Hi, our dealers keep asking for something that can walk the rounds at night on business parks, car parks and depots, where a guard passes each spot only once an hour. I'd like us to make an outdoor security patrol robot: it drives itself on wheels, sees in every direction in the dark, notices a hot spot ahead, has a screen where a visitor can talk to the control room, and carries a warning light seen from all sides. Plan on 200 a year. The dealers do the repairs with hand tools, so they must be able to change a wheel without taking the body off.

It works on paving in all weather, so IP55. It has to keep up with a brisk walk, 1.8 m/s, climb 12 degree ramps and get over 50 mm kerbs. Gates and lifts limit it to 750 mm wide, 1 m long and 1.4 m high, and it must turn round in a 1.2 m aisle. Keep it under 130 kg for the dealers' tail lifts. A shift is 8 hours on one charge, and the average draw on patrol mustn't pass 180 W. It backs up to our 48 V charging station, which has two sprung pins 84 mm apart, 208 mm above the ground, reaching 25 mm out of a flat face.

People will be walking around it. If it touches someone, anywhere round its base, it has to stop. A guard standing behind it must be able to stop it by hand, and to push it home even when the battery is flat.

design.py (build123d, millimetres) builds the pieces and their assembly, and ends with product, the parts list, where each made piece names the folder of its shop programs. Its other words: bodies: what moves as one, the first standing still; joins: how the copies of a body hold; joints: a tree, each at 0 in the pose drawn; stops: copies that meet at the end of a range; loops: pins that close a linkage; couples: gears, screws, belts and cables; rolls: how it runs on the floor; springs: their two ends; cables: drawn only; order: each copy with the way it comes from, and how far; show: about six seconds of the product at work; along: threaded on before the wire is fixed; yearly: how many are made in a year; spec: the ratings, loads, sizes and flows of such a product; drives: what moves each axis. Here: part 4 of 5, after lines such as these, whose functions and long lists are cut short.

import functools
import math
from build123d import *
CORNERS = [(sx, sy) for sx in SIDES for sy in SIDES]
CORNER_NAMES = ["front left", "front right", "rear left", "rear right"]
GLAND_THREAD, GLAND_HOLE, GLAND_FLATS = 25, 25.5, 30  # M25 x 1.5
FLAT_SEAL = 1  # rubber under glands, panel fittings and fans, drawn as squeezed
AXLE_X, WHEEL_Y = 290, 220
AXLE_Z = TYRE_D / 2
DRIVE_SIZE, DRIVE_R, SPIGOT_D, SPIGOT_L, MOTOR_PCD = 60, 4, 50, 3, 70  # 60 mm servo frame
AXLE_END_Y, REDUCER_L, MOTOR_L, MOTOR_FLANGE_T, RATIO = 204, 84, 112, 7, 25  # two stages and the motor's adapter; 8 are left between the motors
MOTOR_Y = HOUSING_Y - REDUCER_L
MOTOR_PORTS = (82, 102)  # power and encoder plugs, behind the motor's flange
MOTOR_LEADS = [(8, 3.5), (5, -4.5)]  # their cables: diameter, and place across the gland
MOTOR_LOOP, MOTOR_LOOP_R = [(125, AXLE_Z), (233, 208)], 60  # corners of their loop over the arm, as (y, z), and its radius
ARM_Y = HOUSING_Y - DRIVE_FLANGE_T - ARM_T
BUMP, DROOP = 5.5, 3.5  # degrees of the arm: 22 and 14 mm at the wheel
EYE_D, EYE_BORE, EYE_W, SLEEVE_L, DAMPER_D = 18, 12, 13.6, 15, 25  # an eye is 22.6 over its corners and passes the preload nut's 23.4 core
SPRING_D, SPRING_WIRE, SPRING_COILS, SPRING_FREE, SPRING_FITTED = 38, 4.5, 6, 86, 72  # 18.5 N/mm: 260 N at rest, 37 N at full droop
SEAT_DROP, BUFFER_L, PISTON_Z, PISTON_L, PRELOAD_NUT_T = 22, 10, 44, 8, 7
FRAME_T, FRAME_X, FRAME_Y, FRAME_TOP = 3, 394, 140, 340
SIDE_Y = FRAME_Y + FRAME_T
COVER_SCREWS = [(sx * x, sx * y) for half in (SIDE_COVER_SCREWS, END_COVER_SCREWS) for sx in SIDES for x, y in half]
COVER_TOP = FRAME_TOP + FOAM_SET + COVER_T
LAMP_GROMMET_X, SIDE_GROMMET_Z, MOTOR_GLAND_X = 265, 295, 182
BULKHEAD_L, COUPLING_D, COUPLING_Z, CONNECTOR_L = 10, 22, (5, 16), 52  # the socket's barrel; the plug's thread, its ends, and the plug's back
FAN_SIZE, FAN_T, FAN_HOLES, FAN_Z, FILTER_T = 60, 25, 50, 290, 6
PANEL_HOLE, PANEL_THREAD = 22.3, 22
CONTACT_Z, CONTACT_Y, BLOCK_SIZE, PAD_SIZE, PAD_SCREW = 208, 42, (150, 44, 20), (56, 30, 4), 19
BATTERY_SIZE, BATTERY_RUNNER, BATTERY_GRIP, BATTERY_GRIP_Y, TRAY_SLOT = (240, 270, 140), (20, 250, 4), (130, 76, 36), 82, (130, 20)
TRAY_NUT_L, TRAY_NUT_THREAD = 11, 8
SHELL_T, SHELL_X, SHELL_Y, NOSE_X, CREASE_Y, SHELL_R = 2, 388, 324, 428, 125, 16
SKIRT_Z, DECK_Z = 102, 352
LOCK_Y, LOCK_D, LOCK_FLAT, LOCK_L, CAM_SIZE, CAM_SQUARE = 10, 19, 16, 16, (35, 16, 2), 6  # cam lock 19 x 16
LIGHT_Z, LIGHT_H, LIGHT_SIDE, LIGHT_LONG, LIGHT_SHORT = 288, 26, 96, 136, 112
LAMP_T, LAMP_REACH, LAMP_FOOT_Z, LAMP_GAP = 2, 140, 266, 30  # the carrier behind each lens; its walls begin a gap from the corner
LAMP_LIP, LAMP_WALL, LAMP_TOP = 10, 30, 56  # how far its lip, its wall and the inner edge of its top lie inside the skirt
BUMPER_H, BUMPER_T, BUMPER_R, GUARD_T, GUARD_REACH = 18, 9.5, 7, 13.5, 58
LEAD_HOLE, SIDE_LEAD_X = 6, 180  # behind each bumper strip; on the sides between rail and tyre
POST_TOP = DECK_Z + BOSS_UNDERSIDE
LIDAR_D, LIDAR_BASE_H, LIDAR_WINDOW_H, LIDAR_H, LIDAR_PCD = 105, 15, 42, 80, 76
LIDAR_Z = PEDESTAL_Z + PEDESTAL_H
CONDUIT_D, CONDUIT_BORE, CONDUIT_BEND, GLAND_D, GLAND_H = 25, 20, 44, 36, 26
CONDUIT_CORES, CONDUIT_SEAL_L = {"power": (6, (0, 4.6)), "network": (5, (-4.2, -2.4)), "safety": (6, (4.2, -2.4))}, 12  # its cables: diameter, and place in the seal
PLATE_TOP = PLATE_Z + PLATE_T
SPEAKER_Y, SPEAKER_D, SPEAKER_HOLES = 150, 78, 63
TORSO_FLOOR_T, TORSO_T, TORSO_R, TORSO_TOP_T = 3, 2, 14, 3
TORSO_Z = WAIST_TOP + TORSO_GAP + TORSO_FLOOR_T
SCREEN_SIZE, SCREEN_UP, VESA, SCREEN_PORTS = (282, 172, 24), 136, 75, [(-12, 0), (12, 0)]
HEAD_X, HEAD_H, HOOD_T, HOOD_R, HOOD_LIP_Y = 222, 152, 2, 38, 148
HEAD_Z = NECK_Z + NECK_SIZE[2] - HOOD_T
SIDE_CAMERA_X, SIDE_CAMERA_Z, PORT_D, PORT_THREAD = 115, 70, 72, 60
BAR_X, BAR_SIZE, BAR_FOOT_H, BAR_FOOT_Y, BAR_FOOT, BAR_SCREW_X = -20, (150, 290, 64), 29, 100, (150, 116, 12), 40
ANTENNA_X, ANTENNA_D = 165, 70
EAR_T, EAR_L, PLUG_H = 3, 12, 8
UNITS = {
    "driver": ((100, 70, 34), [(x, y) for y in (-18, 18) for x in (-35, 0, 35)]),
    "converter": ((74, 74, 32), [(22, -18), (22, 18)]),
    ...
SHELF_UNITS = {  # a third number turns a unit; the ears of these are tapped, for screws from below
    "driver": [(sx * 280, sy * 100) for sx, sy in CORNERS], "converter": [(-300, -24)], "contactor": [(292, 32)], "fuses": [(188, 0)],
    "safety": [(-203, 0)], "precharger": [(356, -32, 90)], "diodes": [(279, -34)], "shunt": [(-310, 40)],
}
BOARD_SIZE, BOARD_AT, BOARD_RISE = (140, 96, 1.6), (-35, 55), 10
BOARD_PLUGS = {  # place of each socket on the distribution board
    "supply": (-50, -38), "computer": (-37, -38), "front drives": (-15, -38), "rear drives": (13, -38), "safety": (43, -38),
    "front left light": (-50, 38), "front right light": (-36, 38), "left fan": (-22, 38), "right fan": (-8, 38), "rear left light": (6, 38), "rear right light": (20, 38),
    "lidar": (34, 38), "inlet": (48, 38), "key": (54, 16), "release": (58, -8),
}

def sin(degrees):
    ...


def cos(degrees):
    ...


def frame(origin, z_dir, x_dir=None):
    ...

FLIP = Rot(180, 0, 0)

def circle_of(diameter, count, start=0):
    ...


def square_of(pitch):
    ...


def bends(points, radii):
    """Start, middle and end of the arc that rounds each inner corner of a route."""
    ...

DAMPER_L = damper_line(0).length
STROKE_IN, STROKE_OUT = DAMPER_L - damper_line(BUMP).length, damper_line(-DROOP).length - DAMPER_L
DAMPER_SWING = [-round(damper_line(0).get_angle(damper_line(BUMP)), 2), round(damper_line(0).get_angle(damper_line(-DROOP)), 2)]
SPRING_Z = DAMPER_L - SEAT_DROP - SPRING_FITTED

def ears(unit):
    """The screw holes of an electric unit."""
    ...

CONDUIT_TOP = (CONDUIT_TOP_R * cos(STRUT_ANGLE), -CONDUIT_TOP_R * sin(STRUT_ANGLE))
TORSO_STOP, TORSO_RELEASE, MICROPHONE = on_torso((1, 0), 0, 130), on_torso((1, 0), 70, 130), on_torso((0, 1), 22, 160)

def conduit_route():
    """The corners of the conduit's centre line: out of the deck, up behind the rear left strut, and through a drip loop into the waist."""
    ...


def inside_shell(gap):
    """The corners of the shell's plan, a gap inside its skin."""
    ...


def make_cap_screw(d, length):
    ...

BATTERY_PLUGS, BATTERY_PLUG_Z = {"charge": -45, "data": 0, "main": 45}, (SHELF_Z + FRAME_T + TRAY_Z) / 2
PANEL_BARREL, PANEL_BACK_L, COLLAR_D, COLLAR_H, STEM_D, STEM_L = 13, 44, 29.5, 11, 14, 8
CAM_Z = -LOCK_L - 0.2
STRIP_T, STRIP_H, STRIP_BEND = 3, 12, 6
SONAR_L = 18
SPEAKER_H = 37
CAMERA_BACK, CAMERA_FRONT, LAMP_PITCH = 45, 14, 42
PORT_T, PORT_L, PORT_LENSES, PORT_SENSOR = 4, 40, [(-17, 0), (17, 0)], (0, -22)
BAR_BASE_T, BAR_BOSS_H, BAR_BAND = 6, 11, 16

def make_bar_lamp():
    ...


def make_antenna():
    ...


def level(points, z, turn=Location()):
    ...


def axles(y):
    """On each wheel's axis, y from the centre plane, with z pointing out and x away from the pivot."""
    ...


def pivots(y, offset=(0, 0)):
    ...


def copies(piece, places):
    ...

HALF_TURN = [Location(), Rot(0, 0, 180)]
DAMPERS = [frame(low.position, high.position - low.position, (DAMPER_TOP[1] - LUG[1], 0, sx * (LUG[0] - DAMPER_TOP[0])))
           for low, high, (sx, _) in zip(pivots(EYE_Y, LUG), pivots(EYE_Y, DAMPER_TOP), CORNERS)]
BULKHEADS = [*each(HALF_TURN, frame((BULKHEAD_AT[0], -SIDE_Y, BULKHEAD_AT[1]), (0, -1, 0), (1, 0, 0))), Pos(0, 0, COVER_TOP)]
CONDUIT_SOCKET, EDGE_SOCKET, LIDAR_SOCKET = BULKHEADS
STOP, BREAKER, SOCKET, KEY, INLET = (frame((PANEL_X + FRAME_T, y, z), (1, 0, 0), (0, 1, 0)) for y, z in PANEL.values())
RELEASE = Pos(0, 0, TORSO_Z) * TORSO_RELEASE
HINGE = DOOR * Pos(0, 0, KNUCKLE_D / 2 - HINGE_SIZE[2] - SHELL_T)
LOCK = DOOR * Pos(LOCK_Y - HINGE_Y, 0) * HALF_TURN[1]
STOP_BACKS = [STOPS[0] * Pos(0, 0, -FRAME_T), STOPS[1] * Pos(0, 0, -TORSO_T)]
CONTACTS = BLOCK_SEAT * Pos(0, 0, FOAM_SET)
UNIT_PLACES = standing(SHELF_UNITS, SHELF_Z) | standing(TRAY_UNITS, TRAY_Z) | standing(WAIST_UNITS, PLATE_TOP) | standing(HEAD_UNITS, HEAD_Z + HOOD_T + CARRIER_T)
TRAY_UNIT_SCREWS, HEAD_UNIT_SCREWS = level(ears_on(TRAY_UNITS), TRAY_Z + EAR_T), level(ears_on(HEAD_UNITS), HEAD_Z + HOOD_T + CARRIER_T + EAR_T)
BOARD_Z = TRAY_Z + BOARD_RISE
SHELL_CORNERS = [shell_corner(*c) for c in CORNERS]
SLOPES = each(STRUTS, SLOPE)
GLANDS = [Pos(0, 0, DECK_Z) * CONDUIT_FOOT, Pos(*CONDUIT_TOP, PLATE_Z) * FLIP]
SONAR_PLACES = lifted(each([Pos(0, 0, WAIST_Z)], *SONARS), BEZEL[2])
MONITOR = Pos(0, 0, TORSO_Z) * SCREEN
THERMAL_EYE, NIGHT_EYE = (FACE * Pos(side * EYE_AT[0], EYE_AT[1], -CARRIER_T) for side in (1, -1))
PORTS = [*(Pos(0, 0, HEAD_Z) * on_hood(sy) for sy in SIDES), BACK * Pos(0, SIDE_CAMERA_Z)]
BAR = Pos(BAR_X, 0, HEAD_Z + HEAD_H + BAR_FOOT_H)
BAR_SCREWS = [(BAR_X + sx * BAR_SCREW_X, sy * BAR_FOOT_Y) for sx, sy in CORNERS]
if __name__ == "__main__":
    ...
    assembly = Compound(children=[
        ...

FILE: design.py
        BAR * HALF_TURN[1] * make_bar_lamp(),  # Red lamp-1
        BAR * make_bar_lamp(),  # Blue lamp-1
        *copies(make_cap_screw(5, 40), level(BAR_SCREWS, HEAD_Z + HEAD_H - HOOD_T, FLIP)),  # Bar screw
        Pos(ANTENNA_X, 0, HEAD_Z + HEAD_H) * make_antenna(),  # Antenna-1
    ])


# ---------------------------------------------------------------- pieces

BODY, FRAME_COAT, BLACK, BRONZE = "#2b2d30 paint", "black paint", "black plastic", "#9a7350 paint"
BLACK_ANODISED = "#1e1e20 anodised aluminium"
STEEL, SHEET_ALLOY, BAR_ALLOY = "mild steel S235", "aluminium 5052-H32", "aluminium 6061-T6"
MOTOR = "brushless servo motor 48 V 250 W, 60 frame, 0.8 N m to 3000 rpm, 5000 rpm at most, with 24 V spring brake of 1.5 N m and 1024-line optical encoder, IP65 with sealed plugs and flange O-ring"
REDUCER = "planetary gearbox 60, two stages, 25:1, 40 N m, 84 long with its adapter for a 14 mm motor shaft, IP65"
WHEEL_BEARING = "double-row angular contact ball bearing 3005-2RS, 25 x 47 x 16"
WHEEL = "drive wheel 200 x 50, solid rubber tyre on a four-bolt aluminium rim, 90 kg"
DAMPER = "hydraulic damper, 140 mm between eyes, M25 body, with polyurethane-lined eyes and bump stop"
LIDAR = "lidar, 16 channels, spun by its own brushless motor, 9 to 32 V 9 W, IP67"
LIGHT_BAR = "LED mini light bar, red and blue, 12 V 18 W, IP66"
STOP_BUTTON = "emergency stop button 22 mm, 40 mm head, twist release, three NC contacts, IP65"
RELEASE_BUTTON = "push button 22 mm, momentary, one NO contact, 24 V 3 A, IP65"
MAIN_BREAKER = "rotary DC circuit breaker 60 V 40 A, 22 mm panel mount, IP65"
CHARGE_SOCKET = "charging socket 60 V 20 A with cap, 22 mm panel mount, IP67"
KEY_SWITCH = "key switch 22 mm, three poles: reset (sprung), run, push by hand, IP65"
RESCUE_INLET = "power inlet 24 V 5 A with cap, 22 mm panel mount, IP67"
MOTOR_GLAND = "cable gland M25 x 1.5 with a two-hole seal, nylon, IP68"
BULKHEAD = "hybrid panel socket M25 x 1.5 with pigtails: 2 power contacts 60 V 10 A, 4 shielded for Ethernet, 12 for signals 2 A, IP67"
DOOR_HINGE = "butt hinge 60 x 40 x 1.5, stainless, two 4.2 holes a leaf"
CAM_LOCK = "weatherproof quarter-turn key lock for a 19 mm hole with two flats, 16 long, straight cam 35, keyed alike"
CONDUIT_GLAND = "sealed conduit fitting M25 for 25 mm conduit"
SOFT_TAPE = "soft closed-cell EPDM foam tape 5 x 5, 10 kPa at 25 % (ASTM D1056 2A0), self-adhesive"
SCREEN_UNIT = "panel monitor 11.6 inch, 12 V 10 W, IP65, VESA 75"
NIGHT_CAMERA = "network night camera 1080p with four illuminators, PoE 4 W"
THERMAL_CAMERA = "network thermal camera 256 x 192 with germanium window, PoE 2 W"
PORT_CAMERA = "flush network night camera 1080p, M60 barrel, PoE 3 W, IP67"


def made(material, finish, *names, **more):
    return {name: {"folder": name.lower().replace(" ", "_"), "material": material, "finish": finish, **more} for name in names}


def sold(name, material, finish, grams, *threads, **more):
    return {"bought": name, "material": material, "finish": finish, "grams": grams, **({"threads": list(threads)} if threads else {}), **more}


def thread(d, pitch, start, end, at=(0, 0), male=False):
    return {"male": male, "d": d, "pitch": pitch, "from": [*at, start], "to": [*at, end]}


def standoff(d, pitch, length, stud, grams):
    return sold(f"male-female hexagon standoff M{d} x {length:g} + {stud}", "brass", "nickel", grams,
                thread(d, pitch, 0, -stud, male=True), thread(d, pitch, length, length - min(length - 3, 16)))


def ear_threads(unit):
    return [thread(3, 0.5, 0, EAR_T, at) for at in ears(unit)]


COLLAR_THREAD, BACK_THREAD = thread(PANEL_THREAD, 1.5, 0, -PANEL_BARREL, male=True), thread(PANEL_THREAD, 1.5, 0, -PANEL_BARREL)
# Every machine screw is set with medium threadlocker, which also seals its thread.
STANDARD = {
    "ISO7089 M8": ["Eye washer"],
    "ISO4762 M3x6": ["Unit screw"], "ISO4762 M3x8": ["Waist unit screw", "Floor screw"], "ISO4762 M3x35": ["Fan screw"], "ISO4762 M4x12": ["Pad screw"], "ISO4762 M4x14": ["Lidar screw"],
    "ISO4762 M5x16": ["Motor screw"], "ISO4762 M5x30": ["Reducer screw"], "ISO4762 M5x40": ["Bar screw"], "ISO4762 M6x16": ["Strut screw"], "ISO4762 M6x120": ["Torso bolt"],
    "ISO4762 M8x25": ["Lower eye screw"], "ISO4762 M8x50": ["Upper eye screw"], "ISO4762 M12x80": ["Pivot bolt"],
    "ISO7380 M3x6": ["Board screw"], "ISO7380 M4x8": ["Screen screw", "Hood screw"], "ISO7380 M4x10": ["Corner screw", "Lamp screw"], "ISO7380 M4x12": ["Clip screw"],
    "ISO7380 M5x10": ["Cover screw", "Neck screw"], "ISO7380 M5x12": ["Tray screw"], "ISO7380 M5x16": ["Tab screw"], "ISO7380 M6x12": ["Skid screw"], "ISO7380 M8x16": ["Wheel bolt"],
    "ISO10642 M5x20": ["Pedestal screw"], "ISO10642 M5x25": ["Lid screw"], "ISO10642 M10x50": ["Foot screw"],
    "TAPPING 3.5x13": ["Face screw"], "TAPPING 3.5x16": ["Block screw", "Camera screw"], "TAPPING 3.5x19": ["Trim screw"],
    "CLINCH M4": ["Corner nut", "Hood nut"], "CLINCH M5": ["Cover nut", "Tab nut", "Lid nut", "Frame nut", "Neck nut"], "CLINCH M6": ["Torso nut"],
}
BLACK_SCREWS = ("Corner screw", "Lid screw", "Pedestal screw", "Hood screw", "Face screw", "Wheel bolt")
PIECES = {
    **made(STEEL, FRAME_COAT, "Frame floor", "Frame side", "Front wall", "Rear wall", "Cross beam", "Outrigger", "Bumper rail", "Damper doubler", "Pivot plate", "Swing arm", "Pivot tube"),
    **made(STEEL, BRONZE, "Strut"),
    **made("steel C45", "zinc steel", "Axle"),
    **made("stainless steel 420", "stainless steel", "Eye sleeve", "Eye post", "Pivot sleeve"),  # they carry their screws' whole preload; the bar is bought quenched and tempered, as 1.4021 +QT800
    **made("spring steel", "red paint", "Coil spring"),
    **made(BAR_ALLOY, "aluminium", "Waist pillar"),
    **made(BAR_ALLOY, "anodised aluminium", "Bearing housing"),
    **made(BAR_ALLOY, BLACK_ANODISED, "Lid cap", "Lidar pedestal", "Foot spacer", "Bar foot"),
    **made(BAR_ALLOY, "#d9bd8f anodised aluminium", "Foot cap"),
    **made(SHEET_ALLOY, "aluminium", "Frame cover", "Electronics tray", "Rail shim"),
    **made(SHEET_ALLOY, FRAME_COAT, "Skid plate"),
    **made(SHEET_ALLOY, "white paint", "Lamp carrier"),
    **made(SHEET_ALLOY, BODY, "Deck", "Skirt side", "Skirt front", "Skirt rear", "Skirt rail", "Service door", "Door jamb", "Waist plate", "Torso floor", "Torso front", "Torso rear", "Torso top", "Neck half", "Neck top", "Camera carrier", "Head hood", "Head back"),
    **made("ASA", "#141517 plastic", "Deck lid"),
    **made("ASA", BODY, "Waist cover"),
    **made("ABS", BODY, "Head face", "Strut inlay", "Sonar bezel"),
    **made("ASA", "#2b2d30 plastic", "Eye hood"),
    **made("ASA", "#45b8e6 plastic", "Strut trim"),
    **made("rubber EPDM", "black rubber", "Bumper corner"),

    **made("acetal (POM)", BLACK, "Contact block"),
    **made("acrylic", "#f2f0ff plastic", "Light lens"),
    **made("copper", "nickel", "Contact pad"),
    **made("foam", "black foam", "Cover gasket", "Neck gasket", "Block gasket", "Battery pad"),
    **made("FR4", "green", "Distribution board"),
    **{name: {"bought": standard, "finish": "black zinc steel" if name in BLACK_SCREWS else "zinc steel"} for standard, names in STANDARD.items() for name in names},
    "Board post": standoff(3, 0.5, BOARD_RISE, 6, 2),
    "Lidar post": standoff(5, 0.8, POST_TOP - COVER_TOP, 8, 40),
    **dict.fromkeys(("Torso washer", "Skid washer"), sold("heavy washer DIN 7349 M6, 17 x 3", "steel", "zinc steel", 4.6)),
    "Tab washer": sold("heavy washer DIN 7349 M5, 15 x 2", "steel", "zinc steel", 2.4),
    "Pivot washer": sold("large washer DIN 9021 M12, 37 x 3", "stainless steel", "stainless steel", 22),
    "Floor seal": sold("self-centring bonded seal M3, 7.5 x 1, nbr in a stainless ring", "rubber", "black rubber", 0.2),
    "Tray nut": sold("blind self-clinching nut M5, closed end", "steel", "zinc steel", 3.8, thread(5, 0.8, -0.9, TRAY_NUT_THREAD)),
    "Corner sleeve": sold("flanged spacer sleeve 4.3 x 6 x 4, flange 12 x 1", "steel", "black zinc steel", 1.2),
    "Drain valve": sold("snap-in duckbill drain valve for a 12 mm hole, 2 mm panel, EPDM", "rubber", "black rubber", 1.5),
    "Gasket stop": sold("spacer ring 5.3 x 10 x 2", "stainless steel", "stainless steel", 0.9),
    "Grommet": sold("membrane cable entry for a 25 mm hole, 3 mm panel, up to four cables, IP66", "rubber", "black rubber", 4),
    "Motor gland": sold(MOTOR_GLAND, "PA6", BLACK, 20, thread(GLAND_THREAD, 1.5, 0, -10, male=True)),
    "Motor gland ring": sold(MOTOR_GLAND, "rubber", "black rubber", 0.3),
    "Bulkhead socket": sold(BULKHEAD, "PA6", BLACK, 26, thread(GLAND_THREAD, 1.5, 0, -BULKHEAD_L, male=True), thread(COUPLING_D, 1, *COUPLING_Z[::-1], male=True)),
    "Bulkhead ring": sold(BULKHEAD, "rubber", "black rubber", 0.3),
    "Cable plug": sold("keyed hybrid cable plug with M22 x 1 coupling ring, potted on its leads, IP67", "PA6", BLACK, 34, thread(COUPLING_D, 1, *COUPLING_Z)),
    "Hinge fixed leaf": sold(DOOR_HINGE, "stainless steel", "stainless steel", 21),
    "Hinge moving leaf": sold(DOOR_HINGE, "stainless steel", "stainless steel", 16),
    "Hinge rivet": sold("blind rivet 4 x 8, dome, stainless A2, grip 3 to 5", "stainless steel", "stainless steel", 1.6, set=True),
    "Lock barrel": sold(CAM_LOCK, "zinc die-cast", "chrome", 17.6, thread(LOCK_D, 1, 0, -LOCK_L, male=True)),
    "Lock plug": sold(CAM_LOCK, "zinc die-cast", "chrome", 14, thread(4, 0.7, CAM_Z - CAM_SIZE[2], CAM_Z - CAM_SIZE[2] + 7.5)),
    "Lock cam": sold(CAM_LOCK, "steel", "zinc steel", 9.5),
    "Cam screw": sold(CAM_LOCK, "steel", "zinc steel", 1.6, thread(4, 0.7, 0, -6, male=True)),
    "Lock nut": sold(CAM_LOCK, "steel", "zinc steel", 3.2, thread(LOCK_D, 1, 0, 3)),
    "Lid limiter": sold("knurled press-in compression limiter M5, 5.5 x 8 x 4", "brass", "brass", 0.9),
    "Waist seal": sold(SOFT_TAPE, "foam", "black foam", 7),
    "Torso seal": sold(SOFT_TAPE, "foam", "black foam", 5),
    "Face seal": sold("closed-cell EPDM foam tape 6 x 3, self-adhesive", "foam", "black foam", 2),
    "Lens tape": sold("double-sided acrylic foam bonding tape 6 x 1", "foam", "black foam", 2.7),
    "Head seal": sold("closed-cell EPDM foam tape 3 x 3, self-adhesive", "foam", "black foam", 0.5),
    "Axle cap": sold("end cap seal 22 x 4, nbr", "rubber", "black rubber", 3),
    "Pivot bush": sold("flanged plain bush 20 x 23 x 16.5, flange 30, plastic", "filled pa6 with solid lubricant", "dark grey plastic", 3),
    "Bearing outer ring": sold(WHEEL_BEARING, "steel", "steel", 72),
    "Bearing inner ring": sold(WHEEL_BEARING, "steel", "steel", 36),
    "Bore circlip": sold("bore circlip DIN 472 47 x 1.75, groove 49.5 x 1.85", "spring steel", "blackened spring steel", 6.5),
    "Axle circlip": sold("shaft circlip DIN 471 25 x 1.2, groove 23.9 x 1.3", "spring steel", "blackened spring steel", 1.8),
    "Shaft seal": sold("rotary shaft seal 30 x 47 x 7, type A, nbr", "rubber", "black rubber", 16),
    "Tyre": sold(WHEEL, "rubber", "black rubber", 1050),
    "Rim": sold(WHEEL, "aluminium", "#18181a paint", 340),
    "Reducer case": sold(REDUCER, "steel", "blackened steel", 880, *[thread(5, 0.8, -REDUCER_L, 10 - REDUCER_L, at) for at in circle_of(MOTOR_PCD, 4, 45)]),
    "Reducer carrier": sold(REDUCER, "steel", "steel", 380),
    "Reducer sun": sold(REDUCER, "steel", "steel", 40),
    "Motor case": sold(MOTOR, "aluminium", BLACK_ANODISED, 260),
    "Motor stator": sold(MOTOR, "electrical steel and copper", "copper", 400),
    "Motor rotor": sold(MOTOR, "steel", "steel", 290),
    "Brake disc": sold(MOTOR, "steel", "blackened steel", 25),
    "Brake magnet": sold(MOTOR, "steel", "zinc steel", 290),
    "Encoder disc": sold(MOTOR, "glass", "clear", 3),
    "Encoder head": sold(MOTOR, "FR4", "green plastic", 15),
    "Motor cap": sold(MOTOR, "aluminium", BLACK_ANODISED, 160),
    "Damper tube": sold(DAMPER, "steel", "blackened steel", 190, thread(DAMPER_D, 1.5, 21, 60, male=True)),
    "Damper rod": sold(DAMPER, "steel", "chrome", 100),
    "Bump stop": sold(DAMPER, "rubber", "black rubber", 3),
    "Preload nut": sold("slotted lock nut KM5, M25 x 1.5", "steel", "zinc steel", 25, thread(DAMPER_D, 1.5, 0, -PRELOAD_NUT_T)),
    "Battery": sold("lithium iron phosphate battery pack 48 V 30 Ah with protection board, fuse, thermistor and two carrying handles, IP67", "steel case", "#1f3f7a paint", 12500),
    "Servo driver": sold("servo driver 24 to 60 V, 10 A rated, 20 A peak, CAN, two-channel safe torque off, two limit inputs, brake economiser with suppressor", "aluminium", BLACK_ANODISED, 300, *ear_threads("driver")),
    "Base converter": sold("DC-DC converter 48 V to 24 V 6 A, fused", "aluminium", "aluminium", 300, *ear_threads("converter")),
    "Waist converter": sold("DC-DC converter 48 V to 12 V 12.5 A, five fused outputs", "aluminium", "aluminium", 420),
    "Contactor": sold("DC contactor 60 V 100 A with mirror contact, coil 24 V 4 W, held at 1 W", "PBT", BLACK, 350, *ear_threads("contactor")),
    "Fuse block": sold("distribution block 60 V 60 A with two buses and electronic fuses, 2 x 5 A and 5 x 15 A, reset by switching off", "PBT", BLACK, 220, *ear_threads("fuses")),
    "Safety controller": sold("two-channel safety controller 24 V 3 W, PL d, sixteen inputs, six monitored outputs of 2 A", "PBT", "yellow plastic", 230, *ear_threads("safety")),
    "Precharger": sold("precharge module 60 V, 47 ohm with its own switch", "aluminium", "aluminium", 50, *ear_threads("precharger")),
    "Charge diodes": sold("ideal-diode module with two inputs, 60 V 20 A", "aluminium", BLACK_ANODISED, 80, *ear_threads("diodes")),
    "Shunt regulator": sold("shunt regulator 58 V with braking resistor, 800 W for 3 s, 60 W on a steel wall", "aluminium", "aluminium", 190, *ear_threads("shunt")),
    "Navigation computer": sold("fanless industrial computer 24 V 30 W, CAN, two Ethernet ports", "aluminium", "dark grey paint", 1300),
    "Inertial unit": sold("inertial measurement unit, USB 5 V 0.4 W", "aluminium", "red paint", 45),
    "Router": sold("5G and Wi-Fi router with GNSS, three Ethernet ports and inner antennas, 12 V 10 W", "aluminium", "dark grey paint", 450),
    "Media computer": sold("video and voice computer with sensor ports, 12 V 15 W, and an audio amplifier of 2 x 10 W", "aluminium", "aluminium", 380),
    "Air sensor": sold("smoke, temperature and humidity sensor module, 12 V 0.5 W", "ABS", "white plastic", 40),
    "Drop sensor": sold("time-of-flight depth sensor with slanted window, 32 x 16 zones over 24 x 12 degrees, 2.5 m, 20 ms, step detection on a switching output, 24 V 0.5 W, IP65", "ABS", BLACK, 25),
    "Sensor hub": sold("passive sensor distribution box, five ports and one 12-core trunk cable", "PBT", BLACK, 60),
    "Camera switch": sold("PoE network switch fed with 12 V, seven ports, 3 W and 30 W for its ports", "steel case", "dark grey paint", 260),
    "Head junction": sold("junction box with plug-in sockets: two 12 V outlets, one of them switched, and a coaxial feed-through", "PBT", BLACK, 80),
    "Fan": sold("axial fan 60 x 60 x 25 with solid corner posts, 24 V 2 W, IP55", "PBT", BLACK, 65),
    "Fan gasket": sold("silicone gasket for a 60 mm fan", "rubber", "black rubber", 1.2),
    "Panel seal": sold("EPDM sealing washer for 22 mm panel fittings", "rubber", "black rubber", 0.4),
    "Fan filter": sold("fan filter 60 mm with mat and snap-off louvre, IP55", "ABS", BLACK, 14),
    "Stop collar": sold(STOP_BUTTON, "PA6", "yellow plastic", 14, COLLAR_THREAD),
    "Stop head": sold(STOP_BUTTON, "PA6", "red plastic", 14),
    "Stop contacts": sold(STOP_BUTTON, "PA6", "grey plastic", 32, BACK_THREAD),
    "Release collar": sold(RELEASE_BUTTON, "PA6", BLACK, 14, COLLAR_THREAD),
    "Release head": sold(RELEASE_BUTTON, "PA6", BLACK, 4),
    "Release contacts": sold(RELEASE_BUTTON, "PA6", "grey plastic", 24, BACK_THREAD),
    "Breaker collar": sold(MAIN_BREAKER, "PA6", BLACK, 14, COLLAR_THREAD),
    "Breaker knob": sold(MAIN_BREAKER, "PA6", "red plastic", 8),
    "Breaker body": sold(MAIN_BREAKER, "PA6", "grey plastic", 70, BACK_THREAD),
    "Charge socket": sold(CHARGE_SOCKET, "brass", "nickel", 45, COLLAR_THREAD),
    "Charge socket cap": sold(CHARGE_SOCKET, "PA6", BLACK, 6),
    "Charge socket back": sold(CHARGE_SOCKET, "PA6", BLACK, 30, BACK_THREAD),
    "Key collar": sold(KEY_SWITCH, "PA6", BLACK, 14, COLLAR_THREAD),
    "Key barrel": sold(KEY_SWITCH, "brass", "nickel", 18),
    "Key contacts": sold(KEY_SWITCH, "PA6", "grey plastic", 36, BACK_THREAD),
    "Rescue inlet": sold(RESCUE_INLET, "PA6", BLACK, 14, COLLAR_THREAD),
    "Rescue inlet cap": sold(RESCUE_INLET, "PA6", BLACK, 6),
    "Rescue inlet back": sold(RESCUE_INLET, "PA6", BLACK, 24, BACK_THREAD),
    "LED strip": sold("white LED strip 24 V 2 W, IP65, self-adhesive", "silicone", "white plastic", 12),
    "Side bumper": sold("rubber safety switch edge 18 x 9.5, 660 long, normally closed, self-adhesive", "rubber", "black rubber", 120),
    "End bumper": sold("rubber safety switch edge 18 x 9.5, 770 long with two moulded corners, normally closed, self-adhesive", "rubber", "black rubber", 140),
    "Lidar base": sold(LIDAR, "aluminium", "aluminium", 330, *[thread(4, 0.7, 0, 9, at) for at in circle_of(LIDAR_PCD, 3)]),
    "Lidar rotor": sold(LIDAR, "steel", "steel", 90),
    "Lidar head": sold(LIDAR, "aluminium", BLACK_ANODISED, 240),
    "Lidar window": sold(LIDAR, "PC", "#2a7fb0 plastic", 50),
    "Lidar cap": sold(LIDAR, "aluminium", "aluminium", 160),
    "Conduit gland": sold(CONDUIT_GLAND, "PA6", BLACK, 18, thread(GLAND_THREAD, 1.5, 0, -12, male=True)),
    "Conduit gland ring": sold(CONDUIT_GLAND, "rubber", "black rubber", 0.4),
    "Gland nut": sold("gland lock nut M25 x 1.5", "PA6", BLACK, 4, thread(GLAND_THREAD, 1.5, 0, 6)),
    "Conduit": sold("corrugated polyamide conduit 25 x 20", "PA6", BLACK, 45, flexible=True),
    "Conduit seal": sold("slit three-hole sealing insert 20 x 12 for an M25 fitting, EPDM, IP66", "rubber", "black rubber", 3.5),
    "Conduit clip": sold("conduit clip 25 mm, for one M4 screw", "PA6", BLACK, 8),
    "Speaker": sold("weatherproof loudspeaker 78 mm, 4 ohm 10 W", "steel", BLACK, 260),
    "Ultrasonic sensor": sold("ultrasonic sensor 16 mm, 40 kHz, 5 V 0.1 W, IP67", "ABS", BLACK, 8),
    "Microphone": sold("three-capsule microphone array, USB 5 V 0.5 W, self-adhesive, with waterproof membranes", "ABS", BLACK, 25),
    "Screen case": sold(SCREEN_UNIT, "aluminium", "#1c1c1e paint", 1050, *[thread(4, 0.7, 0, 9, at) for at in square_of(VESA)]),
    "Screen seal": sold(SCREEN_UNIT, "foam", "black foam", 2),
    "Screen glass": sold(SCREEN_UNIT, "glass", "#3a3f44 plastic", 280),
    "Thermal camera": sold(THERMAL_CAMERA, "aluminium", "#0c0c0d paint", 280),
    "Thermal window": sold(THERMAL_CAMERA, "germanium", "#33343a plastic", 7),
    "Front camera": sold(NIGHT_CAMERA, "aluminium", "#0c0c0d paint", 260),
    "Front lens": sold(NIGHT_CAMERA, "glass", "#33343a plastic", 4),
    "Illuminator": sold(NIGHT_CAMERA, "PC", "#c9c4b0 plastic", 1),
    "Port camera": sold(PORT_CAMERA, "aluminium", "white paint", 160, thread(PORT_THREAD, 1.5, 0, -12, male=True)),
    "Port lens": sold(PORT_CAMERA, "glass", "#26262b plastic", 4),
    "Port ring nut": sold("ring nut M60 x 1.5", "aluminium", "aluminium", 20, thread(PORT_THREAD, 1.5, 0, 6)),
    "Light bar base": sold(LIGHT_BAR, "aluminium", "grey paint", 620, *[thread(5, 0.8, 0, BAR_BOSS_H, (x - BAR_X, y)) for x, y in BAR_SCREWS]),
    "Light bar pad": sold(LIGHT_BAR, "rubber", "black rubber", 70),
    "Red dome": sold(LIGHT_BAR, "PC", "#e0142c clear plastic", 90),
    "Blue dome": sold(LIGHT_BAR, "PC", "#2338c8 clear plastic", 90),
    "Red lamp": sold(LIGHT_BAR, "PC", "#ff5040 plastic", 110),
    "Blue lamp": sold(LIGHT_BAR, "PC", "#60a0ff plastic", 110),
    "Antenna": sold("GNSS puck antenna 70 mm, self-adhesive", "ASA", "white plastic", 70),
}


# ---------------------------------------------------------------- bodies, joints and joins

def named(piece, first, last=None):
    return [f"{piece}-{k}" for k in range(first, (last or first) + 1)]


def share(k, **counts):
    """The copies that belong to the k-th of several like groups; each keyword is a piece, with its number in one group."""
    return [copy for piece, count in counts.items() for copy in named(piece.replace("_", " "), k * count + 1, (k + 1) * count)]


def xyz(point):
    return [round(v, 3) for v in Vector(point)]


def out_of(place, sign=1):
    return xyz(Plane(place).z_dir * sign)


BODIES, JOINTS, LOOPS, COUPLES, STOPS_MET, SPRINGS, DRIVES = {"frame": []}, [], [], [], [], [], []
for k, (name, (sx, sy), damper) in enumerate(zip(CORNER_NAMES, CORNERS, DAMPERS)):
    arm, wheel, rotor, tube, rod = (f"{name} {part}" for part in ("arm", "wheel", "rotor", "damper", "damper rod"))
    axle, top_eye = xyz(axles(WHEEL_Y)[k].position), xyz((damper * Pos(0, 0, DAMPER_L)).position)
    BODIES[arm] = share(k, Swing_arm=1, Pivot_tube=1, Pivot_bush=2, Bearing_housing=1, Bearing_outer_ring=1, Bore_circlip=1, Shaft_seal=1, Reducer_case=1, Reducer_screw=4,
                        Motor_case=1, Motor_stator=1, Brake_magnet=1, Encoder_head=1, Motor_cap=1, Motor_screw=4, Eye_sleeve=1, Eye_washer=1, Lower_eye_screw=1)
    BODIES[wheel] = share(k, Axle=1, Bearing_inner_ring=1, Axle_circlip=1, Axle_cap=1, Reducer_carrier=1, Rim=1, Tyre=1, Wheel_bolt=4)
    BODIES[rotor] = share(k, Motor_rotor=1, Brake_disc=1, Encoder_disc=1, Reducer_sun=1)
    BODIES[tube] = share(k, Damper_tube=1, Preload_nut=1)
    BODIES[rod] = share(k, Damper_rod=1, Bump_stop=1)
    JOINTS += [
        {"name": arm, "type": "hinge", "on": "frame", "moves": arm, "at": xyz(pivots(ARM_Y)[k].position), "axis": [0, -sx, 0], "range": [-DROOP, BUMP],
         "holds_by": share(k, Coil_spring=1, Damper_rod=1)},
        {"name": wheel, "type": "hinge", "on": arm, "moves": wheel, "at": axle, "axis": [0, -1, 0]},
        {"name": rotor, "type": "hinge", "on": arm, "moves": rotor, "at": xyz(axles(MOTOR_Y)[k].position), "axis": [0, -1, 0]},
        {"name": tube, "type": "hinge", "on": arm, "moves": tube, "at": xyz(damper.position), "axis": [0, -sx, 0], "range": DAMPER_SWING},
        {"name": rod, "type": "slide", "on": tube, "moves": rod, "at": top_eye, "axis": out_of(damper), "range": [-round(STROKE_IN, 2), round(STROKE_OUT, 2)]},
    ]
    LOOPS.append({"between": [rod, "frame"], "at": top_eye, "axis": [0, 1, 0]})
    COUPLES.append({"follows": rotor, "drive": wheel, "ratio": RATIO, "between": share(k, Reducer_sun=1, Reducer_carrier=1), "unit": True})
    STOPS_MET += [{"joint": arm, "at": BUMP, "between": share(k, Bump_stop=1, Damper_tube=1)}, {"joint": arm, "at": -DROOP, "between": share(k, Damper_rod=1, Damper_tube=1)}]
    SPRINGS.append({"copy": f"Coil spring-{k + 1}", "from": [tube, xyz((damper * Pos(0, 0, SPRING_Z)).position)], "to": [rod, xyz((damper * Pos(0, 0, SPRING_Z + SPRING_FITTED)).position)]})
    # 0.8 N m (1.7 at the driver's 20 A) through 25:1 at 94 %; 4775 rpm give 2 m/s at the tyre.
    # A wheel needs 8 N m on 15 degrees and 26 at a 60 mm step; turning on the spot at a grip of 0.7, the two that the arms load more need 20 and the others 12.
    DRIVES.append({"joint": wheel, "by": share(k, Motor_stator=1, Motor_rotor=1), "rated": 18.8, "peak": 40, "speed": 4775 * 6 / RATIO, "brake": True})
BODIES["lidar rotor"] = ["Lidar rotor-1", "Lidar head-1"]
JOINTS.append({"name": "lidar rotor", "type": "hinge", "on": "frame", "moves": "lidar rotor", "at": [0, 0, LIDAR_Z], "axis": [0, 0, 1]})
DRIVES.append({"joint": "lidar rotor", "by": ["Lidar base-1", "Lidar rotor-1"], "rated": 0.01, "peak": 0.03, "speed": 3600})
BODIES["service door"] = ["Service door-1", "Hinge moving leaf-1", *named("Hinge rivet", 1, 2), "Lock barrel-1", "Lock nut-1"]
BODIES["door lock"] = ["Lock plug-1", "Lock cam-1", "Cam screw-1"]
JOINTS += [
    {"name": "service door", "type": "hinge", "on": "frame", "moves": "service door", "at": xyz(HINGE.position), "axis": [0, 0, 1], "range": [0, 150], "after": {"door lock": 90}, "holds_by": "hand"},
    {"name": "door lock", "type": "hinge", "on": "service door", "moves": "door lock", "at": xyz(LOCK.position), "axis": [1, 0, 0], "range": [0, 90], "holds_by": ["Lock plug-1", "Lock barrel-1"]},
]
STOPS_MET.append({"joint": "service door", "at": 0, "between": ["Service door-1", "Door jamb-1"]})


def joined(how, one, *others):
    return [[one, other, how] for other in others]


BOTH_SIDES, BOTH_SKIRTS, BOTH_WALLS = named("Frame side", 1, 2), named("Skirt side", 1, 2), ["Torso front-1", "Torso rear-1"]
JOINS = [
    # MIG fillet welds on the steel frame, TIG on the aluminium shells. The seams of the frame's box are continuous, and ground flush under the gasket.
    *joined("weld", "Frame floor-1", *BOTH_SIDES, "Front wall-1", "Rear wall-1"),
    *joined("weld", "Front wall-1", *BOTH_SIDES, "Cross beam-2"), *joined("weld", "Rear wall-1", *BOTH_SIDES, "Cross beam-1"),
    *joined("weld", "Deck-1", *BOTH_SKIRTS, "Skirt front-1", "Skirt rear-1"), *joined("weld", "Skirt rear-1", "Door jamb-1"),
    *joined("weld", "Torso floor-1", *BOTH_WALLS), *joined("weld", "Torso top-1", *BOTH_WALLS, *named("Neck half", 1, 2)),
    *joined("weld", *BOTH_WALLS), *joined("weld", *named("Neck half", 1, 2)), *joined("weld", "Neck top-1", *named("Neck half", 1, 2)), *joined("weld", "Head hood-1", "Head back-1"),
    *joined("snap", "Rear wall-1", *named("Grommet", 5, 6)), *joined("snap", "Frame floor-1", *named("Drain valve", 1, 2)),
    *joined("press", "Front wall-1", *named("Frame nut", 11, 12)), *joined("press", "Rear wall-1", *named("Frame nut", 13, 14)), *joined("press", "Frame floor-1", *named("Tray nut", 1, 4)),
    *joined("press", "Torso floor-1", *named("Torso nut", 1, 4)), *joined("press", "Neck top-1", *named("Neck nut", 1, 4)),
    *joined("glue", "Waist plate-1", "Waist seal-1"), *joined("glue", "Waist cover-1", "Torso seal-1"), *joined("glue", "Head face-1", "Face seal-1"), *joined("glue", "Camera carrier-1", "Head seal-1"),
    *joined("press", "Frame cover-1", *named("Cover nut", 1, 4)), *joined("press", "Deck-1", *named("Lid nut", 1, 4)), *joined("press", "Deck lid-1", *named("Lid limiter", 1, 4)),
    *joined("press", "Camera carrier-1", *named("Hood nut", 1, 4)), *joined("glue", "Sonar bezel-1", "Waist cover-1", *named("Ultrasonic sensor", 1, 2)),
    *joined("glue", "Battery-1", *named("Battery pad", 1, 2)), *joined("glue", "Torso rear-1", "Microphone-1"), *joined("glue", "Head hood-1", "Antenna-1"),
    *joined("glue", "Skirt rear-1", "End bumper-1"), *joined("glue", "Skirt front-1", "End bumper-2"),
    *joined("clamp", "Conduit-1", *named("Conduit clip", 1, 2)),
    *joined("press", "Conduit-1", *named("Conduit gland", 1, 2)),  # pushed into the fitting's seal, whose ring latches in a corrugation
    *joined("press", "Conduit gland-1", "Conduit seal-1"),
    *joined("glue", "Screen seal-1", "Screen case-1", "Screen glass-1"), *joined("press", "Lidar rotor-1", "Lidar head-1"),
    *joined("glue", "Light bar base-1", "Red dome-1", "Blue dome-1", "Red lamp-1", "Blue lamp-1", *named("Light bar pad", 1, 2)),
    *joined("press", "Breaker collar-1", "Breaker knob-1"), *joined("press", "Key collar-1", "Key barrel-1"), *joined("press", "Release collar-1", "Release head-1"),
    *joined("press", "Charge socket-1", "Charge socket cap-1"), *joined("press", "Rescue inlet-1", "Rescue inlet cap-1"),  # the caps pull off
    # Screen, eye hoods, cameras and light bar are bedded on silicone sealant round their holes; the beads aren't drawn
]
for k, (side, skirt) in enumerate(zip(BOTH_SIDES, BOTH_SKIRTS)):
    JOINS += joined("weld", side, *share(k, Outrigger=1, Pivot_plate=1), *named("Cross beam", 1, 2), *named("Bumper rail", 1, 2))
    JOINS += joined("snap", side, *share(k, Grommet=2)) + joined("press", side, *share(k, Frame_nut=5))
    JOINS += joined("weld", skirt, "Skirt front-1", "Skirt rear-1", *share(k, Skirt_rail=1)) + joined("glue", skirt, *share(k, Side_bumper=1))
for k, (sx, sy) in enumerate(CORNERS):
    skirt = BOTH_SKIRTS[sy > 0]
    JOINS += joined("weld", BOTH_SIDES[sy > 0], *share(k, Damper_doubler=1))
    JOINS += joined("weld", *share(k, Swing_arm=1, Pivot_tube=1)) + joined("press", *share(k, Pivot_tube=1, Pivot_bush=2))
    JOINS += joined("press", *share(k, Bearing_housing=1, Bearing_outer_ring=1, Shaft_seal=1)) + joined("press", *share(k, Axle=1, Bearing_inner_ring=1, Axle_cap=1))
    JOINS += joined("snap", *share(k, Bearing_housing=1, Bore_circlip=1)) + joined("snap", *share(k, Axle=1, Axle_circlip=1))
    JOINS += joined("press", skirt, *share(k, Corner_nut=2)) + joined("press", f"Skirt rail-{1 + (sy > 0)}", *share(k, Tab_nut=1))
    JOINS += joined("glue", *share(k, Lens_tape=1, Light_lens=1), skirt) + joined("glue", *share(k, Lamp_carrier=1, LED_strip=1)) + joined("glue", *share(k, Strut_trim=1, Strut_inlay=1))


# ---------------------------------------------------------------- cables

def cable(d, *route, on="frame", carried=0, colour="black"):
    """A cable round the corners of its route, which may give a radius as their fourth number. Its start and its carried bends move with the body named."""
    radii = [(*corner, 3.3 * d)[3] for corner in route[1:-1]]
    route = [Vector(*tuple(corner)[:3]) for corner in route]
    ways = [xyz((b - a).normalized()) for a, b in zip(route, route[1:])]
    through = [(route[0], ways[0])]
    for k, (start, _, end) in enumerate(bends(route, radii)):
        through += [(start, ways[k]), (end, ways[k + 1])]
    through.append((route[-1], ways[-1]))
    return {"d": d, "finish": f"{colour} rubber", "through": [[on if k <= 2 * carried else "frame", xyz(point), way] for k, (point, way) in enumerate(through)]}


def lead(d, colour, a, b, *between, **more):
    """A cable between two ends. An end is its points from the terminal outward; the last lies a reach beyond the plug or the wall that it comes from."""
    return cable(d, *a, *between, *b[::-1], colour=colour, **more)


def straight(place, reach):
    return [place.position, (place * Pos(0, 0, reach)).position]


def behind(place, depth, reach, across=0):
    return straight(place * Pos(across, 0, -depth) * FLIP, reach)


def plug(unit, number, reach, copy=0):
    (_, _, height), plugs = UNITS[unit]
    return straight(UNIT_PLACES[unit][copy] * Pos(*plugs[number], height + PLUG_H), reach)


DRIVER_PLUGS = {"encoder": (0, False), "supply": (1, False), "control": (2, False), "motor": (1, True), "chain": (2, True)}  # place from the robot's middle, and whether by the wall


def driver(k, name, reach):
    (sx, sy), (along, outer) = CORNERS[k], DRIVER_PLUGS[name]
    return plug("driver", 1 + sx * (along - 1) + 3 * ((sy > 0) == outer), reach, k)


def socket(name, reach):
    return straight(Pos(*BOARD_AT, BOARD_Z + BOARD_SIZE[2]) * Pos(*BOARD_PLUGS[name]), reach)


def panel(place, reach, across=0):
    return behind(place, FRAME_T + PANEL_BACK_L, reach, across)


def battery(name, reach):
    return straight(frame((BATTERY_SIZE[0] / 2 - 2, BATTERY_PLUGS[name], BATTERY_PLUG_Z), (1, 0, 0)), reach)


def dock_pad(sy, reach):
    return [(CONTACTS.position.X + BLOCK_SIZE[2], sy * CONTACT_Y, CONTACT_Z), (FRAME_X - reach, sy * CONTACT_Y, CONTACT_Z)]


def pigtail(place, at, reach):
    """From the back of a bulkhead socket, inside the frame."""
    return straight(place * Pos(*at, -BULKHEAD_L) * FLIP, reach)


PIGTAILS = dict(zip(("safety", "network", "power", "release"), square_of(8)))  # their places on the conduit's socket


def plug_back(place, at, reach):
    return straight(place * Pos(*at, CONNECTOR_L), reach)


def lidar_lead():
    """Power and Ethernet in one cable, laid in one turn between the lidar's posts: the lidar lifts 200 clear of the lid before its plug is undone."""
    back, turn = COVER_TOP + CONNECTOR_L, [(0, 0), (1, 0), (1, 1), (-1, 1), (-1, -1), (0, -1), (0, 0)]
    return cable(6, (0, 0, back), *[(40 * x, 40 * y, back + 21 + 2.5 * k) for k, (x, y) in enumerate(turn)], (0, 0, LIDAR_Z))


def fan(sy, reach):
    """Through a vent slot: the left fan's lead comes from its hub, and the turned one's from its frame."""
    inside = (0, sy * (FRAME_Y - reach), FAN_Z)
    return [(0, -SIDE_Y - FLAT_SEAL, FAN_Z), inside] if sy < 0 else [(FAN_SIZE / 2 - 1.5, SIDE_Y + 5, FAN_Z), inside]


def motor_lead(k, port):
    """From a motor's plug out over the arm, up in a wide loop to the gland in the frame's side, and to its driver."""
    (sx, sy), (d, shift), (colour, name, reach, rise) = CORNERS[k], MOTOR_LEADS[port], (("orange", "motor", 43, 75), ("green", "encoder", 24, 24))[port]
    start, x = (axles(MOTOR_Y)[k] * Pos(-DRIVE_SIZE / 2 - PLUG_H, 0, -MOTOR_PORTS[port])).position, sx * (MOTOR_GLAND_X + shift)
    loop = [(x, sy * y, z, MOTOR_LOOP_R) for y, z in ((abs(start.Y), AXLE_Z), *MOTOR_LOOP, (MOTOR_LOOP[-1][0], SIDE_GROMMET_Z))]
    return lead(d, colour, [start, *loop, (x, sy * (FRAME_Y - reach), SIDE_GROMMET_Z)], driver(k, name, rise), on=f"{CORNER_NAMES[k]} arm", carried=2)


def corner_light(k, reach):
    """From the strip's end round its carrier, and through the grommet in the frame's side."""
    (sx, sy), x, y = CORNERS[k], SHELL_X - LAMP_REACH + 2, SHELL_Y - LAMP_WALL + STRIP_T / 2
    return [(sx * x, sy * y, LIGHT_Z), (sx * (x - 20), sy * y, LIGHT_Z), *[(sx * LAMP_GROMMET_X, sy * out, SIDE_GROMMET_Z) for out in (230, FRAME_Y - reach)]]


EDGE_Z, HARNESS_INSET, HARNESS_X, HARNESS_RISE = SKIRT_Z + BUMPER_H / 2, 5, 185, 60
EDGES = {  # where each switch edge's lead comes through the skirt, its way in, the corners of the shell that it rounds, its height there, and its place in the plug
    "left": ((-SIDE_LEAD_X, -SHELL_Y), (0, 1), (7, 6, 5, 4), 122, (6, 0)), "front": ((-NOSE_X, 0), (1, 0), (5, 4), 116, (2, 0)),
    "rear": ((NOSE_X, 0), (-1, 0), (2, 3), 116, (-2, 0)), "right": ((SIDE_LEAD_X, SHELL_Y), (0, -1), (), 122, (-6, 0)),
}


def edge_lead(name):
    """Round the inside of the skirt in adhesive clips, over the right skirt rail and up to the shell's plug."""
    start, inward, corners, z, pin = EDGES[name]
    start, plan, y = Vector(*start, EDGE_Z), inside_shell(HARNESS_INSET), SHELL_Y - HARNESS_INSET
    route, end = [start, start + Vector(inward) * 16, *[(*plan[k], z) for k in corners]], plug_back(EDGE_SOCKET, pin, y - SIDE_Y - CONNECTOR_L)
    if corners:
        route.append((math.copysign(HARNESS_X + z - EDGE_Z, route[-1][0]), y, z))
    return lead(3, "yellow", route, end, (*tuple(route[-1])[:2], z + HARNESS_RISE), (end[1].X, y, z + HARNESS_RISE))


def alongside(route, start, radius):
    """The corners of a cable that keeps its place beside a route, and its end."""
    corners, at = [], start
    for a, b, c in zip(route, route[1:], route[2:]):
        before, after = (b - a).normalized(), (c - b).normalized()
        at += before * ((b - at).dot(before + after) / before.dot(before + after))
        corners.append((*at, radius + (b - at).dot((after - before).normalized()) * cos(before.get_angle(after) / 2)))
    return [*corners, at + after * (route[-1] - at).dot(after)]


def conduit_run(core, above):
    """From the plug on the frame's left side round the motor's leads, through the seal and up the conduit, to a reach above the waist plate."""
    route, start = conduit_route(), (GLANDS[0] * Pos(*CONDUIT_CORES[core][1])).position
    up, (back, bow) = (route[1] - route[0]).normalized(), plug_back(CONDUIT_SOCKET, (0, 0), 75)
    elbow = route[0] + up * ((back.Z - route[0].Z) / up.Z)
    tail = alongside([route[0], elbow, Vector(elbow.X, bow.Y, bow.Z), bow, back], start, 28)
    return tail[::-1] + alongside([*route[:-1], Vector(*CONDUIT_TOP, PLATE_TOP + above)], start, CONDUIT_BEND)


def bight(x, y, turn):
    """Up, down and up again inside the torso, which lifts 200 off its pillars while its leads are plugged."""
    return [(x + along * 42 * cos(turn), y + along * 42 * sin(turn), TORSO_Z + z) for along, z in ((-1, 140), (0, 140), (0, 15), (1, 15))]


def service_loop(x, y, z, side):
    """A flat Z, which lets the hood stand 200 back, or the frame's cover 200 up, while their leads are plugged."""
    return [(x + along * 55, y + side * across * 30, z) for along, across in ((-1, -1), (-1, 0), (1, 0), (1, 1))]

# 48 V: from the battery through the 40 A breaker to the fuse block's first bus, on 2 x 6 mm2. That bus feeds each converter (5 A, 2 x 0.75 mm2) and the contactor.
#   The precharger fills the drivers' capacitors before the contactor closes onto the second bus, which feeds each driver and the shunt regulator (15 A, 2 x 1.5 mm2).
#   A driver gives its motor 20 A at most and takes 9 A at most from the bus; the shunt regulator burns what braking returns when the battery can't take it.
#   The charging socket (2 x 2.5 mm2) and the dock's pads (2.5 mm2 each) reach the battery's charge input, 15 A, each through its own diode: both are dead from outside.
# 24 V 6 A: from the base converter through the distribution board, which has a fuse for each branch; 4.1 A at most. Computer 2 A, safety controller with brakes and
#   contactor 2.5 A, lidar 1 A, each pair of drivers' logic 0.5 A, brake release 2 A, and 0.25 A for each corner light, each fan, the key and the 5 V regulator.
#   Lights and fans are switched on the high side, so their leads are dead when off.
#   5 V 0.1 A on the board for its controller, whose lamp is read with the cover off.
# 12 V 12.5 A: from the waist converter, each on its own fuse, to router, media computer, screen and head (camera switch and light bar); 8.5 A in an alarm.
# On patrol the screen sleeps, lamps burn by night only, the light bar flashes a quarter of the time, and brakes and contactor are held at a quarter: 68 W at 24 V and
#   47 W at 12 V, or 127 W through the converters. Driving at 1 m/s for three quarters of the time adds 33 W. 160 W give 8.1 hours from 90 % of the 1440 Wh.
# Each motor and its brake hang on one power cable from their driver, and its encoder on one signal cable; the drivers are chained on CAN.
# Both channels of both stop buttons, each switch edge and each drop sensor have an input of their own on the safety controller. A stop button cuts the drivers' torque
#   on two channels, drops the brakes and opens the contactor, whose mirror contact is watched; the key resets it.
#   The computer's enable is a 24 V input of the safety controller too: the board drives it only while the computer's heartbeat comes in.
#   An edge or a drop sensor cuts the torque and drops the brakes too; at a standstill the controller frees them, and bars only the way toward it, so the robot backs off.
#   The lidar and the sonars hold the robot to 0.3 m/s within a metre of anything and to 0.1 m/s within 0.3 m, as when it docks. The edges are for that last creep:
#   wet, it runs on 6.3 mm, less than edge and skirt give before the rail is met, and presses with 265 N at most. From 2 m/s on wet paving it stops in 0.61 m.
#   With the key at "push by hand" the torque stays off, and the brakes open only while the release button on the torso is held and neither stop button is pressed.
#   They are fed from the board then, or from the rescue inlet if the battery is flat.
# The shell's four edges, the conduit and the lidar each end in a screwed plug on the frame, undone before shell or lid is lifted; cover, torso and hood have slack instead.
# Each supply cable has both cores, but for the two single ones soldered to the dock's pads; the returns pass breaker and contactor unswitched
CABLES = [
    # 48 V
    lead(12, "red", battery("main", 15), panel(BREAKER, 90, 8)),
    lead(12, "red", panel(BREAKER, 35, -8), plug("fuses", 7, 30)),
    lead(12, "red", plug("fuses", 6, 60), plug("contactor", 1, 45)),
    lead(12, "red", plug("contactor", 0, 33), plug("fuses", 5, 76)),
    lead(4, "red", plug("contactor", 2, 6), plug("precharger", 0, 54), (298, 16, 264)),
    lead(8, "red", plug("fuses", 0, 79), driver(0, "supply", 72)),
    lead(8, "red", plug("fuses", 9, 52), driver(1, "supply", 45)),
    lead(8, "red", plug("fuses", 1, 31), driver(2, "supply", 30)),
    lead(8, "red", plug("fuses", 8, 23), driver(3, "supply", 31)),
    lead(8, "red", plug("fuses", 4, 25), plug("shunt", 0, 55), (-33, 39, 277)),
    lead(6, "red", plug("fuses", 3, 24), plug("converter", 0, 20), (7, 14, 271)),
    # Charging
    lead(9, "red", panel(SOCKET, 20), plug("diodes", 1, 20)),
    lead(5, "black", dock_pad(-1, 10), plug("diodes", 2, 24)),
    lead(5, "red", dock_pad(1, 8), plug("diodes", 3, 24)),
    lead(9, "red", plug("diodes", 0, 100), battery("charge", 10)),
    # Motors with their brakes, and encoders
    *[motor_lead(k, port) for k in range(4) for port in range(2)],
    # Drivers' logic, CAN, torque-off, limits and brake feed
    lead(6, "blue", socket("front drives", 27), driver(1, "control", 25)),
    lead(6, "blue", driver(1, "chain", 26), driver(0, "control", 25)),
    lead(6, "blue", socket("rear drives", 32), driver(3, "control", 28)),
    lead(6, "blue", driver(3, "chain", 29), driver(2, "control", 29)),
    # Stop buttons, switch edges, contactor, key and rescue inlet
    lead(6, "yellow", socket("safety", 23), plug("safety", 7, 19), (-111, 57, 265)),
    lead(4, "yellow", panel(STOP, 10, 12), plug("safety", 5, 25), (-5, -55, 320)),
    lead(4, "yellow", plug("safety", 6, 55), plug("contactor", 3, 12), (203, 19, 281)),
    *[edge_lead(name) for name in EDGES],
    lead(3, "yellow", pigtail(EDGE_SOCKET, EDGES["left"][-1], 10), plug("safety", 0, 70)),
    lead(3, "yellow", pigtail(EDGE_SOCKET, EDGES["front"][-1], 26), plug("safety", 1, 80)),
    lead(3, "yellow", pigtail(EDGE_SOCKET, EDGES["rear"][-1], 27), plug("safety", 2, 15)),
    lead(3, "yellow", pigtail(EDGE_SOCKET, EDGES["right"][-1], 44), plug("safety", 3, 8)),
    lead(5, "yellow", panel(KEY, 120), socket("key", 15)),
    lead(4, "red", panel(INLET, 10), socket("inlet", 20)),
    # The brake release's loop: from the board through the lower stop button to the conduit's safety trunk
    lead(4, "orange", socket("release", 15), panel(STOP, 100, -12)),
    lead(4, "orange", panel(STOP, 75), pigtail(CONDUIT_SOCKET, PIGTAILS["release"], 10)),
    # 24 V and data in the base
    lead(6, "red", plug("converter", 1, 19), socket("supply", 26)),
    lead(4, "black", socket("computer", 20), plug("computer", 0, 16), (-70, -2, 310)),
    lidar_lead(),
    lead(3, "black", pigtail(LIDAR_SOCKET, (0, 4), 10), socket("lidar", 40), *service_loop(-15, 50, 310, 1)),
    lead(4, "blue", pigtail(LIDAR_SOCKET, (0, -4), 15), plug("computer", 1, 15), *service_loop(85, -30, 320, -1)),
    lead(3, "black", battery("data", 14), plug("computer", 3, 15), (118, -7, 286)),
    lead(3, "black", plug("inertial", 0, 25), plug("computer", 4, 15)),
    lead(3, "black", corner_light(0, 5), socket("front left light", 20), (-212, -70, 320)),
    lead(3, "black", corner_light(1, 6), socket("front right light", 26)),
    lead(3, "black", corner_light(2, 5), socket("rear left light", 10), (115, -15, 269)),
    lead(3, "black", corner_light(3, 10), socket("rear right light", 70)),
    lead(3, "black", fan(-1, 6), socket("left fan", 40), (-4, -84, 300)),
    lead(3, "black", fan(1, 7), socket("right fan", 21)),
    # To the conduit's socket, and from its plug up the conduit
    lead(CONDUIT_CORES["power"][0], "red", plug("fuses", 2, 15), pigtail(CONDUIT_SOCKET, PIGTAILS["power"], 10)),
    lead(CONDUIT_CORES["network"][0], "blue", plug("computer", 2, 20), pigtail(CONDUIT_SOCKET, PIGTAILS["network"], 10), (40, -35, 310)),
    lead(CONDUIT_CORES["safety"][0], "yellow", plug("safety", 4, 25), pigtail(CONDUIT_SOCKET, PIGTAILS["safety"], 25), (-70, -120, 245)),
    lead(CONDUIT_CORES["power"][0], "red", conduit_run("power", 15), plug("waist converter", 3, 50)),
    lead(CONDUIT_CORES["network"][0], "blue", conduit_run("network", 15), plug("router", 0, 20)),
    lead(CONDUIT_CORES["safety"][0], "yellow", conduit_run("safety", 25), plug("hub", 2, 30)),
    # 12 V, data and sound in waist and torso
    lead(5, "red", plug("waist converter", 0, 19), plug("media", 6, 19)),
    lead(5, "red", plug("waist converter", 1, 19), plug("router", 4, 19), (-58, 44, 692)),
    lead(4, "red", plug("waist converter", 4, 10), behind(MONITOR, PLUG_H, 10, SCREEN_PORTS[0][0]), *bight(-45, 10, 180)),
    lead(6, "black", plug("media", 2, 10), behind(MONITOR, PLUG_H, 10, SCREEN_PORTS[1][0]), *bight(-110, -10, 180)),
    lead(4, "blue", plug("router", 1, 16), plug("media", 0, 20)),
    lead(3, "black", plug("media", 1, 13), behind(SONAR_PLACES[0], SONAR_L, 15), (-256, -18, 673)),
    lead(3, "black", plug("media", 3, 13), behind(SONAR_PLACES[1], SONAR_L, 13), (-257, 17, 673)),
    lead(3, "black", plug("media", 5, 12), straight(Pos(0, -SPEAKER_Y, PLATE_TOP + SPEAKER_H), 12)),
    lead(3, "black", plug("media", 4, 12), straight(Pos(0, SPEAKER_Y, PLATE_TOP + SPEAKER_H), 12)),
    lead(3, "black", plug("media", 8, 20), behind(Pos(0, 0, TORSO_Z) * MICROPHONE, TORSO_T + 10, 10), *bight(-5, 75, 90)),
    lead(3, "black", plug("media", 9, 13), plug("air", 0, 12)),
    # Upper stop button, release button and drop sensors
    lead(5, "yellow", plug("hub", 3, 10), behind(STOP_BACKS[1], PANEL_BACK_L, 15, -10), (105, -95, 710), *bight(130, -40, 45)),
    lead(4, "orange", behind(STOP_BACKS[1], PANEL_BACK_L, 15, 10), behind(RELEASE, TORSO_T + PANEL_BACK_L, 15)),
    lead(3, "yellow", plug("hub", 0, 14), plug("drop", 0, 12)),
    lead(3, "yellow", plug("hub", 1, 26), plug("drop", 0, 23, 1)),
    lead(3, "yellow", plug("hub", 4, 12), plug("drop", 0, 12, 2), (176, -140, 673)),
    lead(3, "yellow", plug("hub", 5, 12), plug("drop", 0, 12, 3), (189, -37, 673)),
    # Patch leads up the neck: plugged below before the torso is set down, and above before the hood goes on
    lead(6, "red", plug("waist converter", 2, 30), plug("junction", 2, 40), *bight(90, 85, 180), (-10, -30, 1030)),
    lead(3, "black", plug("media", 7, 30), plug("junction", 0, 20), *bight(0, -45, 135), (-30, -25, 1045)),
    lead(3, "black", plug("router", 2, 70), plug("junction", 3, 30), *bight(-85, 5, 0), (-5, -5, 995)),
    lead(5, "blue", plug("router", 3, 30), plug("switch", 4, 50), *bight(-85, 35, 0), (-20, 25, 1065)),
    # On the camera carrier
    lead(4, "red", plug("junction", 1, 15), plug("switch", 1, 16)),
    lead(4, "blue", behind(THERMAL_EYE, CAMERA_BACK, 13), plug("switch", 0, 15), (-103, 40, 1080)),
    lead(4, "blue", behind(NIGHT_EYE, CAMERA_BACK, 37), plug("switch", 2, 15)),
    # To the hood
    lead(4, "blue", behind(PORTS[0], PORT_L, 16), plug("switch", 5, 15), *service_loop(143, -102, 1086, 1)),
    lead(4, "blue", behind(PORTS[2], PORT_L, 4), plug("switch", 6, 14), *service_loop(-5, 81, 1088, 1)),
    lead(4, "blue", behind(PORTS[1], PORT_L, 37), plug("switch", 7, 15), *service_loop(18, 126, 1081, 1)),
    lead(4, "red", behind(BAR, BAR_FOOT_H, 4), plug("junction", 4, 12), *service_loop(18, -35, 1113, -1)),
    lead(3, "black", behind(Pos(ANTENNA_X, 0, HEAD_Z + HEAD_H), 0, 13), plug("junction", 5, 10), *service_loop(-66, -71, 1083, -1)),
]


# ---------------------------------------------------------------- order of assembly

UP, DOWN = [0, 0, 1], [0, 0, -1]


def put(what, way=UP, travel=40):
    return {"put": [what] if isinstance(what, str) else what, "from": list(way), "travel": travel}


def put_along(piece, places, travel=30, sign=1, first=1):
    """Each copy along its own axis; those that come the same way go in one step."""
    ways = {}
    for k, place in enumerate(places):
        ways.setdefault(tuple(out_of(place, sign)), []).append(f"{piece}-{first + k}")
    return [put(names, way, travel) for way, names in ways.items()]


def put_behind_wall(*names):
    """Down into the frame, and back against its rear wall."""
    return {"put": list(names), "path": [[-200, 0, 0], [0, 0, 190]]}


def put_from_below(what, inward):
    """Up into a shell, and out against its wall."""
    return {"put": [what] if isinstance(what, str) else what, "path": [xyz(inward), [0, 0, -250]]}


def put_on_shelf(name, unit, copy=0):
    """Down into the frame, and along its floor under the end wall's flange."""
    x = SHELF_UNITS[unit][copy][0]
    return {"put": [name], "path": [[0, 0, 15], [math.copysign(100, x) - x, 0, 0], [0, 0, 160]]}


def group(name, way, travel, *steps):
    return [{"group": name, "steps": list(steps)}, put(f"@{name}", way, travel)]


def first(*names):
    return {"put": list(names)}


def corner_steps(k):
    sx, sy = CORNERS[k]
    name, out, inward, down = CORNER_NAMES[k], [0, sy, 0], [0, -sy, 0], out_of(DAMPERS[k], -1)
    return [
        *group(f"{name} lamp", xyz(Plane(SHELL_CORNERS[k]).x_dir), 130, first(*share(k, Lamp_carrier=1)), put(share(k, LED_strip=1), xyz(Plane(SHELL_CORNERS[k]).x_dir), 100)), put(share(k, Lamp_screw=2), DOWN),
        put(share(k, Eye_post=1), out),
        *group(f"{name} damper", out, 80, first(*share(k, Damper_tube=1, Damper_rod=1, Bump_stop=1)), put(share(k, Coil_spring=1), down, 140), put(share(k, Preload_nut=1), down, 70)),
        put(f"Eye washer-{k + 5}", out), put(share(k, Upper_eye_screw=1), out, 60), put(share(k, Eye_sleeve=1), out),
        *group(f"{name} drive", out, 320,
               first(*share(k, Swing_arm=1)), put(share(k, Pivot_tube=1), out, 50), put(f"Pivot bush-{2 * k + 1}", inward), put(f"Pivot bush-{2 * k + 2}", out), put(share(k, Pivot_sleeve=1), inward, 70),
               put(share(k, Reducer_case=1, Reducer_carrier=1, Reducer_sun=1), out, 90),
               *group(f"{name} hub", out, 50,
                      first(*share(k, Bearing_housing=1)), put(share(k, Bearing_outer_ring=1, Bearing_inner_ring=1), out), put(share(k, Bore_circlip=1), out), put(share(k, Shaft_seal=1), out),
                      put(share(k, Axle=1), out, 50), put(share(k, Axle_circlip=1), inward), put(share(k, Axle_cap=1), out)),
               put(share(k, Reducer_screw=4), inward, 100),
               put(share(k, Motor_case=1, Motor_stator=1, Motor_rotor=1, Brake_disc=1, Brake_magnet=1, Encoder_disc=1, Encoder_head=1, Motor_cap=1), inward),
               put(share(k, Motor_screw=4), inward, 130)),
        put(share(k, Pivot_washer=1), out), put(share(k, Pivot_bolt=1), out, 85), put(share(k, Eye_washer=1), inward, 20), put(share(k, Lower_eye_screw=1), inward),
        put(share(k, Rim=1, Tyre=1), out, 70), put(share(k, Wheel_bolt=4), out),
    ]


def strut_steps(k):
    out, inward = out_of(SLOPES[k]), out_of(SLOPES[k], -1)
    clips = [put(named(piece, 1, 2), inward) for piece in ("Conduit clip", "Clip screw")] if k == 2 else []
    return group(f"{CORNER_NAMES[k]} strut", DOWN, 60, first(*share(k, Strut=1)), put(share(k, Strut_trim=1), out), put(share(k, Trim_screw=4), inward), put(share(k, Strut_inlay=1), out), *clips)


def bulkhead_steps(k):
    return [put(share(k, Bulkhead_socket=1, Bulkhead_ring=1), out_of(BULKHEADS[k]), 20), put(f"Gland nut-{k + 7}", out_of(BULKHEADS[k], -1), 20)]


def panel_steps(seal, front, back):
    return [put(f"Panel seal-{seal}", REAR), put(front, REAR), put_behind_wall(back)]


LEFT, RIGHT, FRONT, REAR = [0, -1, 0], [0, 1, 0], [-1, 0, 0], [1, 0, 0]
TRAY_SCREW_COUNT, COVER_SCREW_COUNT = len(TRAY_UNIT_SCREWS), len(COVER_SCREWS)
ORDER = [
    first("Frame floor-1"), put(named("Tray nut", 1, 4), DOWN),
